**Background**

Folding car keys hold their blade with a small roll pin. Locksmiths who change the blade usually drive that pin out with a loose punch and a hammer, which marks the key, bends pins and takes three hands. They need hand pliers that push the pin out at the bench and press one back in.

**Goals**

- Serve roll pins for 1.5 mm and 1.7 mm holes (up to 1.8 and 2.0 mm across when free), 6 to 8 mm long, with no resetting between the two.
- Take a blade holder up to 8 mm thick along the pin, with 10 mm clear to lay it in.
- Start a new pin straight and finish it flush.
- Put at least 300 N on the pin from a comfortable 75 N squeeze.
- Work with one hand while the other holds the key, and open again unaided.
- Let the locksmith replace a broken tip at the bench with one small tool, without taking the pliers apart.
- Keep loose pins at hand.

**Constraints**

- At most 230 mm long at any opening, 150 mm across the open handles, and 500 g.
- Survive a full 200 N squeeze on a seized pin.
- About 20 keys a day for five years, indoors, with oily or sweaty hands.
- 10,000 a year, at a manufacturing cost of no more than €15.
- The maker builds locksmiths' hand tools. The volume pays for press tooling, but a die that serves two pieces is worth having. The shop has no internal grinding.

**Design reasoning**

**What the pin demands**

The punch must cross an 8 mm holder in line with the hole. Its tip has to be thinner than a 1.5 mm hole, so it tolerates almost no tilt. A 200 N squeeze sets the strength case. Pressing in needs more room than pushing out: an 8 mm pin standing 6 mm proud of its seat, under an 8 mm holder, takes 14 mm.

**Keeping the punch straight**

Ordinary crossed jaws are cheapest. With a punch about 36 mm ahead of the pivot, though, a 13 mm stroke turns it through some 21°, and it would jam or snap. The jaws must stay parallel.

Sliding the jaws on two rods alone would do that, but 1,000 N on the nose, 28.5 mm ahead of the jaw pivot, makes 28,500 N·mm. Shared by two 4.5 mm hollow rods (8.6 mm³ each), that is about 1,650 MPa.

So the handles carry the jaws. Each handle has three holes in line: jaw pivot, crossing and guide rivet, 24 mm apart. Each jaw hangs on one handle's front hole, and its slotted tail straddles the other handle's guide rivet. Both points stay equally far from the middle line, so the jaw stays parallel. The rivet slides 7 mm along the slot, and the tilting load falls on it, 38 to 45 mm behind the pivot.

**Choosing the 24 mm arm**

With the hand 110 mm behind the crossing, the jaw force is 110/(24 cos θ) times the squeeze. The handle lines move from 37° to 19° from the middle, so the ratio runs from 5.7 to 4.8 and the stroke is 13.3 mm.

A 30 mm arm would leave about 263 N from a 75 N squeeze after the springs, short of the 300 N even before friction. A 20 mm arm needs 23° of swing per handle instead of 18°, which adds about 25 mm to the open span and breaks the 150 mm limit.

**Two hooks, two punches**

Two pin sizes without resetting means two punches. Side by side in one hook, the idle punch would close on the key. Instead each jaw has its own hook, and the opposite jaw carries its punch. The tips are 1.56 mm by 10 mm and 1.42 mm by 9 mm. The lower hook stands 6.8 mm further forward, so the punches pass each other on centre lines 7.8 mm apart.

Each hook window is 14.5 mm long. A 2.5 mm notch in the hook lets the pin out while a finger on each side backs the key.

**A punch that comes out alone**

A punch ground from one thick rod would be simple, but it could not leave through the notch, and a broken tip would mean parting the jaws. So each punch is a needle with a 1.95 mm shank inside a hollow guide rod. It bottoms in the jaw behind, and an M3 set screw holds it. Loosen the screw with the 1.5 mm hex key and the needle slides out through the notch.

The rod steadies the needle right up to its tip. Counting the 1 mm cone as thin too, and the end as free, the smaller tip buckles at π² × 210,000 × 0.20/(4 × 10²), about 1,030 N. A full squeeze on an 8 mm holder gives about 1,050 N, so the tip relies somewhat on the cone's thickness and on the pin hole steadying its end. That leaves no sure margin: the tip must be made thicker, within its 1.5 mm hole.

Each rod is pressed into one jaw and has 0.37 mm of play in the other, which leaves the tilt to the guide rivets at ordinary loads.

**Pressing the new pin**

The lower nose has two seats 2 mm deep, 1.9 and 2.1 mm across, that hold a free pin upright. The noses open to 17.5 mm, enough for the 14 mm stack. The first squeeze leaves 2 mm of pin showing. The key is turned over, and the plain upper nose presses it flush.

**Jaws without heat treatment**

The jaws are 42CrMo4 plate bought at about 30 HRC, laser-cut and ground to 9.8 mm. Hardening after machining would move the bores, and the shop cannot grind them. Buying the plate hard also saves a process, which serves the cost limit. The slot and small bores are narrower than the plate is thick, so they are machined. Both rod bores come from one set-up.

The hook arm is 3.9 mm deep. At 1,150 N, the most that a full squeeze gives, on the lower hook 10.5 mm from its column, bending is 12,075/(9.8 × 3.9²/6), about 490 MPa before the corner raises it. The steel yields near 750 MPa, so the corner may raise it by half at most; that has still to be worked out for its 1.2 mm radius.

**Handles from strip**

Solid forged grips would add roughly 100 mm² of section over 100 mm, or 80 g per handle, and take the pliers past 500 g. They would also need channels milled for the jaw tails. Folded 2 mm S355 strip gives the channel for nothing.

The inner handle is a plain U, 14.3 mm wide. The outer one starts in the same folding die, then a second draw steps its cheeks out 2.25 mm at the crossing to pass over the inner handle. Sharing the first die saves tooling. Holes are pierced and reamed after forming, to keep them in line.

**Pins, springs and bought parts**

The rivets are cold-headed C10C with shoulders, so that spinning the tail does not pinch the cheeks. The jaws slide on the guide rivets, whose shanks are therefore case-hardened and ground. Each jaw turns on a headed, tapped sleeve closed by a bought M3 screw.

Two springs on the rods open the tool. At 0.58 N/mm they push about 3 N each when open and 11 N when closed. The guide rivets stop the opening at the slot roots, and the jaw tails meet to stop the closing. Screws, hex key and a 7 mm magnet for loose pins are bought. Jaws and handles are zinc plated; rivets and sleeves are nickel plated.

**Putting it together**

1. Pass the inner handle between the outer one's cheeks, then fit and spin the centre and guide rivets.
2. Press a guide rod into each jaw, add the springs and push the jaws together.
3. Slide the pair in from the front, so the slots take the guide rivets.
4. Fit the sleeves from below and tighten their screws with thread locker.
5. Slide the punches in through the notches and lock them. Oil, and add the magnet and hex key.

**Check against the brief**

- Both pin sizes without resetting: met, each has its own hook. Inside the upper one the magnet would have to be slid off before a key went in, so it clings to the back of that hook's column, 9.8 mm wide.
- Room for the holder: met, at least 11.7 mm clear beyond the punch.
- Pin started straight and finished flush: the layout provides for it; to be tested on keys.
- 300 N from 75 N: not yet shown. The worst point, closed, gives 363 N less 21 N of spring, so 342 N before friction, which may take only 42 N. The force must be measured at the punch, and the grips lengthened if it falls short.
- One hand, self-opening: missed. The springs open the tool, but the backs then stand about 111 mm apart at the hand, which is too wide for one hand. The grips must come closer together, by a smaller opening (11.7 mm is clear where 10 is asked) and an inward bend; how far has to be tried on hands, without pinching them when closed.
- Tip change with one tool: the hex key alone frees the punch, but a snapped one leaves little to pull on; to be tested.
- Loose pins: met, by the magnet.
- Length: met, 190 mm open and about 207 mm closed, of 230 mm allowed.
- Open span: met, 134 mm of 150 mm.
- Mass: met, about 400 g of 500 g.
- Full squeeze: to be tested, once the smaller tip is thicker. The edges of the outer handle's steps are estimated at 420 MPa locally with 1,000 N on the nose, over the strip's 355 MPa, so a minute set is expected. At 1,150 N the edges reach 420 × 1.15, about 483 MPa. That is under twice the yield, 710 MPa, so the set should stop growing after the first full squeezes and the strip can stay; the test must repeat the squeeze to confirm it. Near full load the rods also pick up an estimated 90 N sideways, about 280 MPa.
- Five years' duty: to be tested, for wear of slots and tips over up to 36,500 keys. Against sweaty hands the rods, punches and springs have only oil; a corrosion test must show whether they need plating.
- €15: not costed, which must be done before tooling is ordered. The shared die, pre-hardened plate and bought screws serve it.

Two weak spots remain. The sleeve's two 0.1 mm fits add up to 0.2 mm between jaw and handle, and a tip that is levered sideways will snap. A splinter could hit an eye, so the tips are tempered to bend before they break, even if they wear sooner; the hardness has to be found by levering and buckling samples. The model below still has the wide grips; they, the smaller tip's thickness and the tips' hardness hold up its release.

design.py (build123d, millimetres) builds the pieces and their assembly, and ends with product, the parts list, where each made piece names the folder of its shop programs. Its other words: bodies: what moves as one, the first standing still; joins: how the copies of a body hold; joints: a tree, each at 0 in the pose drawn; loose: taken away before the rest moves; lifted: off the floor for this move; stops: copies that meet at the end of a range; loops: pins that close a linkage; springs: their two ends; order: each copy with the way it comes from, and how far; show: about six seconds of the product at work; set: formed after fitting; along: threaded on before the wire is fixed; beside: lies by the product; yearly: how many are made in a year; spec: the ratings, loads, sizes and flows of such a product.

FILE: design.py
"""Parallel-action pliers that push the roll pin out of a flip key and press it back in."""
from math import asin, cos, degrees, radians, sin, tan

from build123d import *


# Linkage: each handle has its three holes in one line
arm = 24  # centre rivet to jaw pivot, and to guide rivet
open_angle = 37  # of that line to the middle of the pliers
pivot_x, pivot_y = arm * cos(radians(open_angle)), arm * sin(radians(open_angle))
centre_d, pivot_d, guide_d = 6, 6, 4  # reamed
centre_tail_d, guide_tail_d = 4.5, 3  # holes for the rivets' tails
pin_play, side_play = 0.1, 0.25

# Jaws, about their pivot: x toward the tail, y away from the other jaw
jaw_t = 9.8  # ground from 10 mm plate
nose_x, pad_x, tail_x = -34, -24.4, 49.2
tail_y, pad_y, face_y, back_y, nose_y, sill_y, anvil_y, hook_y = -7.8, -5.7, -4.5, 5, 7.8, 10.8, 25.3, 29.2
nose_crown = 2
column_w, finger_t, finger_taper = 11.2, 2, 7
notch_w = 2.5  # lets a roll pin out through the hook, and a punch in or out
mouth_x = 28  # where the tail enters the handle
heel_x = (26.5, 31)  # the inner face drops to the tail behind the centre rivet
outer_prong_x, slot_lead = 48, 0.8  # the slot's mouth flares to find the guide rivet
slot_x = 2 * pivot_x + pin_play / 2  # centre of the slot's round root: the stop when open
front_rod_x, rear_rod_x = -17.3, -9.5
upper_hook = dict(column_x=0, sill_x=-11.2, tip_x=-11, punch_x=rear_rod_x, rod_x=front_rod_x)
lower_hook = dict(column_x=-6.8, sill_x=-18, tip_x=-19, punch_x=front_rod_x, rod_x=rear_rod_x)
bore_d = 4.9  # for the other jaw's rod: wide, so that the guide rivets take the jaws' tilt
socket_d, socket_depth, drill_point = 4.5, 5.7, 140  # reamed for the jaw's own rod
shank_hole_d, floor_y = 2, 6  # the punch runs on past the socket and bears on this floor
lock_y, lock_d, lock_l = 4, 3, 3  # ISO 4026 M3 set screw from below, on the punch's shank
seat_x, seat_depth = -28.5, 2  # the lower pad's seats start a pin; the plain upper pad presses it flush
seats = [(-2.6, 1.9), (2.6, 2.1)]  # z, diameter: for free roll pins of size 1.5 (ISO 8752: up to 1.8) and 1.7 (up to 2)

# Handles, about the centre rivet: the holes lie on x, the back is toward +y
sheet_t = 2
inside_w = jaw_t + 2 * side_play
handle_w = inside_w + 2 * sheet_t
back_line = [(19, 12.8), (72, 8.2), (106, -11.8), (153, -29.7)]
back_bends = [88, 60]
mouth_r, grip_r = 3.2, 6.5  # the back grows rounder from the mouth to the grip
form_depth, form_ahead, form_flare = 32, 56, 8  # the U before it is trimmed; it flares ahead of the mouth to leave the cheeks flat
eye_r, eye_lean = 6.6, 13
cheek_edge = [(-16.7, 5, 11), (-3.5, 13.2, 14), (19.4, 8.4, 3.5)]  # x, y, radius
grip_edge = [(0.5, -12.2, 60), (52, 1.3, 78), (102, -23.6, 100), (136.5, -37, 15), (147.8, -30.8, 6)]
cheek_end, grip_end = (21, 15), (150, -26.5)  # both edges run out through the back
joggle = sheet_t + side_play
rear_joggle = (36, 12.6, 50, 1.5)  # way and distance from the centre rivet, slope, radius; steeper, to clear the inner cheeks
front_joggle = (206, 13, 45, 2)
crossing_w = handle_w + 2 * joggle
# x, and the diameter in the +z and the -z cheek; the outer handle is fitted turned over
inner_holes = [(-arm, pivot_d, pivot_d), (0, centre_d, centre_d), (arm, guide_d, guide_tail_d)]
outer_holes = [(-arm, pivot_d, pivot_d), (0, centre_tail_d, centre_d), (arm, guide_tail_d, guide_d)]

# Rivets, sleeves and screws
centre_head, guide_head, pivot_head = (10, 1.8), (7.8, 1.5), (9.5, 1.8)  # across, high
centre_spun, guide_spun = (7, 1.2), (5, 1)  # the spun tails
head_rim, head_edge = 0.6, 0.3
screw_d, screw_pitch, screw_l = 3, 0.5, 5  # M3 binding screw
sleeve_l = handle_w + 0.3  # the screw tightens on the sleeve, not on the cheeks
sleeve_thread, sleeve_drill_d, sleeve_drill_depth = 6, 2.5, 8
runout_d, runout_depth = 3.2, 0.8  # clears the end of the screw's thread
driver_slot_w, driver_slot_depth = 1, 0.9
cross_l, cross_w, cross_core = 3.8, 0.6, 1.7  # ISO 4757 recess, type H
cross_depth, cross_taper = 2, 26.5

# Guide rods, punches and springs: each punch lies in a hollow rod and draws out through its hook's notch
rod_d = socket_d + 0.03  # pressed in
rod_in, rod_out, rod_chamfer = 5, 27, 0.4  # inside its jaw and outside
rod_guide_l, relief_d = 10, 2.2  # the rod's nose steadies the punch; behind that its bore is wider
shank_d, shank_l = shank_hole_d - 0.05, floor_y - face_y + rod_out
shank_chamfer, punch_cone = 0.2, 1
front_tip, rear_tip = (1.56, 10), (1.42, 9)  # across, long: for 1.7 and 1.5 roll pins; the thinner is the shorter
spring_d, spring_wire, spring_coils = 6.6, 0.55, 7
spring_free = 25
jaw_gap = 2 * (pivot_y + face_y)

# Loose pieces
magnet_d, magnet_t, magnet_y = 7, 2, 18  # keeps loose pins
magnet_x = upper_hook["column_x"] + column_w  # clings to the back of the upper hook's column, clear of the key
key_af, key_long, key_short, key_bend = 1.5, 48, 15.5, 2.5  # the hexagon is ISO 2936's; the legs are a little longer than the standard's
key_at, key_turn = (72.5, 9), -2

mid_z = crossing_w / 2 + centre_spun[1]
stroke = 2 * (pivot_y + tail_y)  # of the punches, until the tails meet
swing = open_angle - degrees(asin(-tail_y / arm))  # of each handle
ON_BASE = (Align.CENTER, Align.CENTER, Align.MIN)
UNDER_TOP = (Align.CENTER, Align.CENTER, Align.MAX)


def rounded_line(start, corners, end):
    """Straights from start to end through corners (x, y, radius)."""
    return FilletPolyline(start, *[c[:2] for c in corners], end, radius=[c[2] for c in corners])


def channel_section(place, radius, inset):
    """The filled U on a plane across the back, inset from the outside of the sheet."""
    with BuildSketch(place) as section:
        with Locations((-inset, 0)):
            Rectangle(form_depth, handle_w - 2 * inset, align=(Align.MAX, Align.CENTER))
        fillet(section.vertices().group_by(Axis.X)[-1], radius - inset)
    return section.sketch.face()


def channel_form(inset):
    """The solid inside the handle's outer face (inset 0) or inner face (inset sheet_t), untrimmed."""
    with BuildLine() as back:
        FilletPolyline(*back_line, radius=back_bends)
    straight, *grip = back.edges().sort_by(Axis.X)
    way = (Vector(back_line[1]) - Vector(back_line[0])).normalized()
    mouth, waist = [Plane(v.center(), Vector(0, 0, 1).cross(way), way) for v in straight.vertices().sort_by(Axis.X)]
    with BuildPart() as form:
        extrude(channel_section(mouth, mouth_r, inset), form_ahead, dir=-way.rotate(Axis.Z, -form_flare))
        loft([channel_section(mouth, mouth_r, inset), channel_section(waist, grip_r, inset)], ruled=True)
        sweep(channel_section(waist, grip_r, inset), Wire(grip))
    return form.part


def joggled_form(inset):
    """The same with both cheeks stepped out where the other handle passes between them."""
    out = sheet_t - inset
    low, top = inside_w / 2 + out, inside_w / 2 + out + joggle
    with BuildPart() as crossing:
        for (way, at, slope, radius), mode in ((rear_joggle, Mode.ADD), (front_joggle, Mode.INTERSECT)):
            start = at + out * tan(radians(slope / 2))
            steps = [(start, top, radius + out), (start + joggle / tan(radians(slope)), low, radius + inset)]
            with BuildSketch(Plane.XZ.rotated((0, 0, way))):
                with BuildLine():
                    side = rounded_line((-arm, top), steps, (at + 4.5, low))
                    Polyline(side @ 1, (at + 4.5, 0), (-arm, 0), side @ 0)
                make_face()
                mirror(about=Plane.XZ)
            extrude(amount=arm + out, both=True, mode=mode)
    with BuildPart() as form:
        add(channel_form(inset))
        add(crossing.part)
    return form.part


def handle(form, holes):
    eye = Vector(-arm, 0)
    side = Vector(0, eye_r).rotate(Axis.Z, -eye_lean)
    with BuildPart() as part:
        add(form(0))
        add(form(sheet_t), mode=Mode.SUBTRACT)
        with BuildSketch():  # trimmed to this outline
            with BuildLine():
                rounded_line(eye + side, cheek_edge, cheek_end)
                rounded_line(eye - side, grip_edge, grip_end)
                Polyline(cheek_end, (grip_end[0], cheek_end[1]), grip_end)
                ThreePointArc(eye + side, eye - (eye_r, 0), eye - side)
            make_face()
        extrude(amount=crossing_w, both=True, mode=Mode.INTERSECT)
        for x, upper_d, lower_d in holes:
            with Locations((x, 0)):
                Cylinder(upper_d / 2, crossing_w, align=ON_BASE, mode=Mode.SUBTRACT)
                Cylinder(lower_d / 2, crossing_w, align=UNDER_TOP, mode=Mode.SUBTRACT)
    return part.part


def make_inner_handle():
    return handle(channel_form, inner_holes)


def make_outer_handle():
    return handle(joggled_form, outer_holes)


def jaw_outline(hook):
    """Corners (x, y, radius) of the plate, anticlockwise from the nose pad."""
    column_x, sill_x, tip_x = hook["column_x"], hook["sill_x"], hook["tip_x"]
    rear_x = column_x + column_w
    inside = [(nose_x, pad_y, 0), (pad_x, pad_y, 0), (pad_x, face_y, 0.5), (heel_x[0], face_y, 3), (heel_x[1], tail_y, 3)]
    flare, throat_x = guide_d / 2 + slot_lead, outer_prong_x - 2 * slot_lead
    tail = [(tail_x, tail_y, 2.5), (tail_x, -flare, 0), (throat_x, -flare / 2, 0), (throat_x, flare / 2, 0), (outer_prong_x, flare, 0), (outer_prong_x, back_y, 1)]
    back = [(mouth_x, back_y, 20), (rear_x + column_w, back_y + 0.8, 30), (rear_x, nose_y + 0.3, 3.5)]
    finger = [(rear_x, hook_y, 4.5), (tip_x + finger_taper, hook_y, 20), (tip_x, anvil_y + finger_t, 0.8), (tip_x, anvil_y, 0)]
    window = [(column_x, anvil_y, 1.2), (column_x, sill_y, 1.2), (sill_x, sill_y, 0), (sill_x, nose_y, 0.5), (nose_x, nose_y, 0)]
    return inside + tail + back + finger + window


def jaw_plate(corners):
    with BuildSketch() as plate:
        Polygon(*[c[:2] for c in corners], align=None)
        for x, y, radius in corners:
            if radius:
                fillet(plate.vertices().sort_by_distance((x, y))[0], radius)
    return plate.sketch


def jaw(hook, under, pin_seats=()):
    """under: the way along z that faces the bench once the jaw is fitted."""
    inner_face = Plane.XZ.offset(-face_y)
    with BuildPart() as part:
        extrude(jaw_plate(jaw_outline(hook)), jaw_t / 2, both=True)
        with BuildSketch(Plane.XZ):  # crowned nose
            with BuildLine():
                crown = ThreePointArc((nose_x + nose_crown, jaw_t / 2), (nose_x, 0), (nose_x + nose_crown, -jaw_t / 2))
                Polyline(crown @ 1, (nose_x - 1, -jaw_t / 2), (nose_x - 1, jaw_t / 2), crown @ 0)
            make_face()
        extrude(amount=hook_y, both=True, mode=Mode.SUBTRACT)
        with BuildSketch():  # pivot hole and tail slot
            Circle(pivot_d / 2)
            SlotCenterPoint((tail_x, 0), (slot_x, 0), guide_d)
        extrude(amount=jaw_t, both=True, mode=Mode.SUBTRACT)
        with Locations(inner_face):  # the other jaw's rod passes through; its own rod and punch are seated
            with Locations((hook["punch_x"], 0)):
                Hole(bore_d / 2, sill_y - face_y + 1)
            with Locations((hook["rod_x"], 0)):
                Hole(socket_d / 2, socket_depth)
            with Locations((hook["rod_x"], 0, -socket_depth)):  # the drill's point leads the punch in
                CounterSinkHole(shank_hole_d / 2, socket_d / 2, floor_y - face_y - socket_depth, drill_point)
        for z, d in pin_seats:
            with Locations(Plane.XZ.offset(-pad_y) * Pos(seat_x, z)):
                Hole(d / 2, seat_depth)
        with BuildSketch(Plane.XZ.offset(-hook_y)):  # the roll pin leaves through this notch
            SlotCenterPoint((hook["tip_x"] - 1, 0), (hook["punch_x"], 0), notch_w)
        extrude(amount=hook_y - anvil_y, mode=Mode.SUBTRACT)
        with Locations((hook["rod_x"], lock_y, under * jaw_t / 4)):
            Cylinder(lock_d / 2, jaw_t / 2, mode=Mode.SUBTRACT)
    return part.part


def make_upper_jaw():
    return jaw(upper_hook, -1)


def make_lower_jaw():
    return jaw(lower_hook, 1, seats)


def domed(head, shank):
    """A low domed head on z = 0; shank: corners (r, z) from under the head down to the axis."""
    r, high = head[0] / 2, head[1]
    rise = high - head_rim
    with BuildPart() as part:
        with BuildSketch(Plane.XZ):
            with BuildLine():
                Polyline((r, head_rim), (r, head_edge), (r - head_edge, 0), *shank, (0, high))
                RadiusArc((0, high), (r, head_rim), (r * r + rise * rise) / (2 * rise))
            make_face()
        revolve(axis=Axis.Z)
    return part.part


def rivet_shank(d, tail_d, grip):
    """Down to the underside of the far cheek, which the shoulder bears on from inside."""
    r = (d - pin_play) / 2
    return [(r, 0), (r, sheet_t - grip), (tail_d / 2, sheet_t - grip), (tail_d / 2, -grip)]


def rivet(head, d, tail_d, grip, spun):
    r, high = spun[0] / 2, spun[1]
    tail = [(r, -grip), (r, -grip - high / 2), (r - high, -grip - high), (0, -grip - high)]
    return domed(head, rivet_shank(d, tail_d, grip) + tail)


def make_centre_rivet():
    return rivet(centre_head, centre_d, centre_tail_d, crossing_w, centre_spun)


def make_guide_rivet():
    return rivet(guide_head, guide_d, guide_tail_d, handle_w, guide_spun)


def sleeve_shank():
    r = (pivot_d - pin_play) / 2
    return [(r, 0), (r, 0.2 - sleeve_l), (r - 0.2, -sleeve_l), (0, -sleeve_l)]


def make_pivot_sleeve():
    with BuildPart() as part:
        add(domed(pivot_head, sleeve_shank()))
        with Locations((0, 0, -sleeve_l)):
            Cylinder(runout_d / 2, runout_depth, align=ON_BASE, mode=Mode.SUBTRACT)
            Cylinder(screw_d / 2, sleeve_thread, align=ON_BASE, mode=Mode.SUBTRACT)
            Cylinder(sleeve_drill_d / 2, sleeve_drill_depth, align=ON_BASE, mode=Mode.SUBTRACT)
        with Locations((0, 0, pivot_head[1])):
            Box(pivot_head[0], driver_slot_w, driver_slot_depth, align=UNDER_TOP, mode=Mode.SUBTRACT)
    return part.part


def make_pivot_screw():
    r, tip = screw_d / 2, screw_pitch / 2
    with BuildPart() as recess:
        with BuildSketch():
            Rectangle(cross_l, cross_w)
            Rectangle(cross_w, cross_l)
            Rectangle(cross_core, cross_core, rotation=45)
        extrude(amount=-cross_depth)
        Cone(cross_l / 2 - cross_depth * tan(radians(cross_taper)), cross_l / 2, cross_depth, align=UNDER_TOP, mode=Mode.INTERSECT)
    with BuildPart() as part:
        add(domed(pivot_head, [(r, 0), (r, tip - screw_l), (r - tip, -screw_l), (0, -screw_l)]))
        with Locations((0, 0, pivot_head[1])):
            add(recess.part, mode=Mode.SUBTRACT)
    return part.part


def make_guide_rod():
    with BuildPart() as part:
        Cylinder(rod_d / 2, rod_in + rod_out, align=ON_BASE)
        chamfer(part.edges().filter_by(GeomType.CIRCLE), rod_chamfer)
        Hole(shank_hole_d / 2)
        Hole(relief_d / 2, rod_in + rod_out - rod_guide_l)
    return part.part


def punch_profile(tip_d, tip_l):
    """Corners (r, z) from the seated end to the tip."""
    r, root = shank_d / 2, shank_l + punch_cone
    return [(r - shank_chamfer, 0), (r, shank_chamfer), (r, shank_l), (tip_d / 2, root), (tip_d / 2, root + tip_l)]


def punch_rod(tip_d, tip_l):
    profile = punch_profile(tip_d, tip_l)
    with BuildPart() as part:
        with BuildSketch(Plane.XZ):
            Polygon((0, 0), *profile, (0, profile[-1][1]), align=None)
        revolve(axis=Axis.Z)
    return part.part


def make_front_punch_rod():
    return punch_rod(*front_tip)


def make_rear_punch_rod():
    return punch_rod(*rear_tip)


def make_return_spring():
    with BuildPart() as part:
        Cylinder(spring_d / 2, jaw_gap, align=ON_BASE)
        Hole(spring_d / 2 - spring_wire)
    return part.part


def make_set_screw():
    with BuildPart() as part:
        Cylinder(lock_d / 2, lock_l, align=UNDER_TOP)
        chamfer(part.edges().sort_by(Axis.Z)[0], 0.35)
        with BuildSketch():
            RegularPolygon(key_af / 2, 6, major_radius=False)
        extrude(amount=-1.2, mode=Mode.SUBTRACT)
    return part.part


def make_magnet():
    with BuildPart() as part:
        Cylinder(magnet_d / 2, magnet_t, align=ON_BASE)
        chamfer(part.edges().filter_by(GeomType.CIRCLE), 0.15)
    return part.part


def make_hex_key():
    with BuildPart() as part:
        with BuildLine():
            FilletPolyline((key_long, 0), (0, 0), (0, -key_short), radius=key_bend)
        with BuildSketch(Plane.YZ.offset(key_long)):
            RegularPolygon(key_af / 2, 6, major_radius=False)
        sweep()
    return part.part


if __name__ == "__main__":
    middle = Pos(0, 0, mid_z)
    inner = middle * Rot(0, 0, open_angle)
    outer = middle * Rot(0, 0, -open_angle) * Rot(180, 0, 0)
    upper = middle * Pos(-pivot_x, pivot_y)
    lower = middle * Pos(-pivot_x, -pivot_y) * Rot(180, 0, 0)
    inward = Rot(90, 0, 0)
    guide_rivet, sleeve, screw = make_guide_rivet(), make_pivot_sleeve(), make_pivot_screw()
    rod, spring, set_screw = make_guide_rod(), make_return_spring(), make_set_screw()
    lock_z = -shank_d / 2 - lock_l
    assembly = Compound(children=[
        inner * make_inner_handle(),  # Inner handle-1
        outer * make_outer_handle(),  # Outer handle-1
        upper * make_upper_jaw(),  # Upper jaw-1
        lower * make_lower_jaw(),  # Lower jaw-1
        middle * Pos(0, 0, crossing_w / 2) * make_centre_rivet(),  # Centre rivet-1
        *[middle * Pos(pivot_x, y, handle_w / 2) * guide_rivet for y in (pivot_y, -pivot_y)],  # Guide rivet
        *[middle * Pos(-pivot_x, y, -handle_w / 2) * Rot(180, 0, 0) * sleeve for y in (pivot_y, -pivot_y)],  # Pivot sleeve
        *[middle * Pos(-pivot_x, y, sleeve_l - handle_w / 2) * screw for y in (pivot_y, -pivot_y)],  # Pivot screw
        upper * Pos(front_rod_x, face_y + rod_in) * inward * rod,  # Guide rod-1
        lower * Pos(rear_rod_x, face_y + rod_in) * inward * rod,  # Guide rod-2
        upper * Pos(front_rod_x, floor_y) * inward * make_front_punch_rod(),  # Front punch rod-1
        lower * Pos(rear_rod_x, floor_y) * inward * make_rear_punch_rod(),  # Rear punch rod-1
        *[upper * Pos(x, face_y) * inward * spring for x in (front_rod_x, rear_rod_x)],  # Return spring
        upper * Pos(front_rod_x, lock_y, lock_z) * Rot(180, 0, 0) * set_screw,  # Set screw-1
        lower * Pos(rear_rod_x, lock_y, -lock_z) * set_screw,  # Set screw-2
        upper * Pos(magnet_x, magnet_y) * Rot(0, 90, 0) * make_magnet(),  # Magnet-1
        Pos(*key_at, key_af / 2) * Rot(0, 0, key_turn) * make_hex_key(),  # Hex key-1
    ])

Z = [0, 0, 1]
product = {
    "name": "Roll pin pliers for flip keys",
    "yearly": 10000,
    "pieces": {
        "Inner handle": {"folder": "inner_handle", "material": "structural steel S355", "finish": "zinc steel"},  # S355MC forming strip, which bends to 0.25 t
        "Outer handle": {"folder": "outer_handle", "material": "structural steel S355", "finish": "zinc steel"},  # S355MC likewise
        "Upper jaw": {"folder": "upper_jaw", "material": "alloy steel 42CrMo4", "finish": "zinc steel"},  # plate as sold, about 30 HRC
        "Lower jaw": {"folder": "lower_jaw", "material": "alloy steel 42CrMo4", "finish": "zinc steel"},
        "Centre rivet": {"folder": "centre_rivet", "material": "cold-heading steel C10C", "finish": "nickel", "set": True},
        "Guide rivet": {"folder": "guide_rivet", "material": "cold-heading steel C10C", "finish": "nickel", "set": True},
        "Pivot sleeve": {"folder": "pivot_sleeve", "material": "cold-heading steel C10C", "finish": "nickel",
                         "threads": [{"male": False, "d": screw_d, "pitch": screw_pitch, "from": [0, 0, runout_depth - sleeve_l], "to": [0, 0, sleeve_thread - sleeve_l]}]},
        "Pivot screw": {"bought": f"binding screw M{screw_d} x {screw_l}, head {pivot_head[0]}, cross recess H1", "material": "cold-heading steel C10C", "finish": "nickel", "grams": 1,
                        "threads": [{"male": True, "d": screw_d, "pitch": screw_pitch, "from": [0, 0, -screw_pitch], "to": [0, 0, -screw_l]}]},
        "Guide rod": {"folder": "guide_rod", "material": "alloy steel 42CrMo4", "finish": "steel"},  # bar as sold, likewise
        "Front punch rod": {"folder": "front_punch_rod", "material": "tool steel O1", "finish": "steel"},
        "Rear punch rod": {"folder": "rear_punch_rod", "material": "tool steel O1", "finish": "steel"},
        "Return spring": {"folder": "return_spring", "material": "spring steel", "finish": "steel"},  # oiled at assembly
        "Set screw": {"bought": f"ISO4026 M{lock_d}x{lock_l}", "finish": "blackened steel"},
        "Magnet": {"bought": f"MAGNET {magnet_d}x{magnet_t}", "finish": "nickel"},
        "Hex key": {"bought": f"hex key {key_af} mm, 49 x 16", "material": "alloy steel 42CrMo4", "finish": "nickel", "grams": 1},
    },
    "bodies": {
        "lower jaw": ["Lower jaw-1", "Guide rod-2", "Rear punch rod-1", "Set screw-2"],
        "upper jaw": ["Upper jaw-1", "Guide rod-1", "Front punch rod-1", "Set screw-1"],
        # A sleeve with its screw is captive but free to turn in both jaw and cheeks; it is listed with its handle
        "inner handle": ["Inner handle-1", "Guide rivet-1", "Pivot sleeve-2", "Pivot screw-2"],
        "outer handle": ["Outer handle-1", "Centre rivet-1", "Guide rivet-2", "Pivot sleeve-1", "Pivot screw-1"],
        "magnet": ["Magnet-1"],
    },
    # The pivot screws also have removable thread locker, which is no join of this list
    "joins": [["Centre rivet-1", "Outer handle-1", "stake"], ["Guide rivet-1", "Inner handle-1", "stake"], ["Guide rivet-2", "Outer handle-1", "stake"],
              ["Guide rod-1", "Upper jaw-1", "press"], ["Guide rod-2", "Lower jaw-1", "press"]],
    # The hand works "squeeze"; "lower pivot" (18 degrees) and "jaws" (the stroke) follow it through the loops.
    "joints": [
        {"name": "lower pivot", "type": "hinge", "on": "lower jaw", "moves": "inner handle", "at": [-pivot_x, -pivot_y, mid_z], "axis": [0, 0, -1]},
        {"name": "squeeze", "type": "hinge", "on": "inner handle", "moves": "outer handle", "at": [0, 0, mid_z], "axis": Z, "range": [0, 2 * swing], "lifted": True},
        {"name": "jaws", "type": "slide", "on": "lower jaw", "moves": "upper jaw", "at": [rear_rod_x - pivot_x, pivot_y, mid_z], "axis": [0, -1, 0]},
        {"name": "magnet", "type": "slide", "on": "upper jaw", "moves": "magnet", "at": [magnet_x - pivot_x, pivot_y + magnet_y, mid_z], "axis": [0, 1, 0], "range": [0, 20], "loose": True},  # it clings by its own pull and comes off any way
    ],
    "loops": [
        {"between": ["upper jaw", "outer handle"], "at": [-pivot_x, pivot_y, mid_z], "axis": Z},
        {"between": ["upper jaw", "inner handle"], "type": "slot", "at": [pivot_x, pivot_y, mid_z], "axis": Z, "along": [1, 0, 0]},
        {"between": ["lower jaw", "outer handle"], "type": "slot", "at": [pivot_x, -pivot_y, mid_z], "axis": Z, "along": [1, 0, 0]},
    ],
    "stops": [
        {"joint": "squeeze", "at": 0, "between": ["Guide rivet-1", "Upper jaw-1"]},
        {"joint": "squeeze", "at": 2 * swing, "between": ["Upper jaw-1", "Lower jaw-1"]},
    ],

    "springs": [{"copy": f"Return spring-{n}", "from": ["upper jaw", [x - pivot_x, jaw_gap / 2, mid_z]], "to": ["lower jaw", [x - pivot_x, -jaw_gap / 2, mid_z]]}
                for n, x in ((1, front_rod_x), (2, rear_rod_x))],

    "order": [
        {"put": ["Outer handle-1"]},
        {"put": ["Inner handle-1"], "from": [2, 1, 0], "travel": 70},
        {"put": ["Centre rivet-1", "Guide rivet-1", "Guide rivet-2"], "from": Z, "travel": 25},
        {"group": "upper jaw", "steps": [
            {"put": ["Upper jaw-1"]},
            {"put": ["Guide rod-1"], "from": [0, -1, 0], "travel": 20},
            {"put": ["Return spring-1"], "from": [0, -1, 0], "travel": 45}]},
        {"group": "head", "steps": [
            {"put": ["Lower jaw-1"]},
            {"put": ["Guide rod-2"], "from": [0, 1, 0], "travel": 20},
            {"put": ["Return spring-2"], "from": [0, 1, 0], "travel": 45},
            {"put": ["@upper jaw"], "from": [0, 1, 0], "travel": 60}]},
        {"put": ["@head"], "from": [-1, 0, 0], "travel": 65},
        {"put": ["Pivot sleeve-1", "Pivot sleeve-2"], "from": [0, 0, -1], "travel": 20},
        {"put": ["Pivot screw-1", "Pivot screw-2"], "from": Z, "travel": 15},
        {"put": ["Front punch rod-1"], "from": [0, -1, 0], "travel": 70},
        {"put": ["Rear punch rod-1"], "from": [0, 1, 0], "travel": 70},
        {"put": ["Set screw-1", "Set screw-2"], "from": [0, 0, -1], "travel": 15},
        {"put": ["Magnet-1"], "from": [0, 1, 0], "travel": 30},
        {"put": ["Hex key-1"], "from": Z, "travel": 25},
    ],
    "show": [
        {"move": {"squeeze": 2 * swing}, "seconds": 1.5},
        {"move": {"squeeze": 0}, "seconds": 0.8},
        {"move": {"magnet": 20}, "seconds": 1},
        {"move": {"magnet": 0}, "seconds": 1},
    ],
    "beside": ["Hex key-1"],
    "spec": {
        "size": [190, 134, None],
        "grams": 400,
        "work": [{"drive": "squeeze", "by": "hand", "out": "jaws", "travel": stroke, "newtons": 300}],
        "loads": [{"joint": "squeeze", "newtons": 200}],  # a hand's full squeeze: about 1000 N on the work or the stop
    },
}
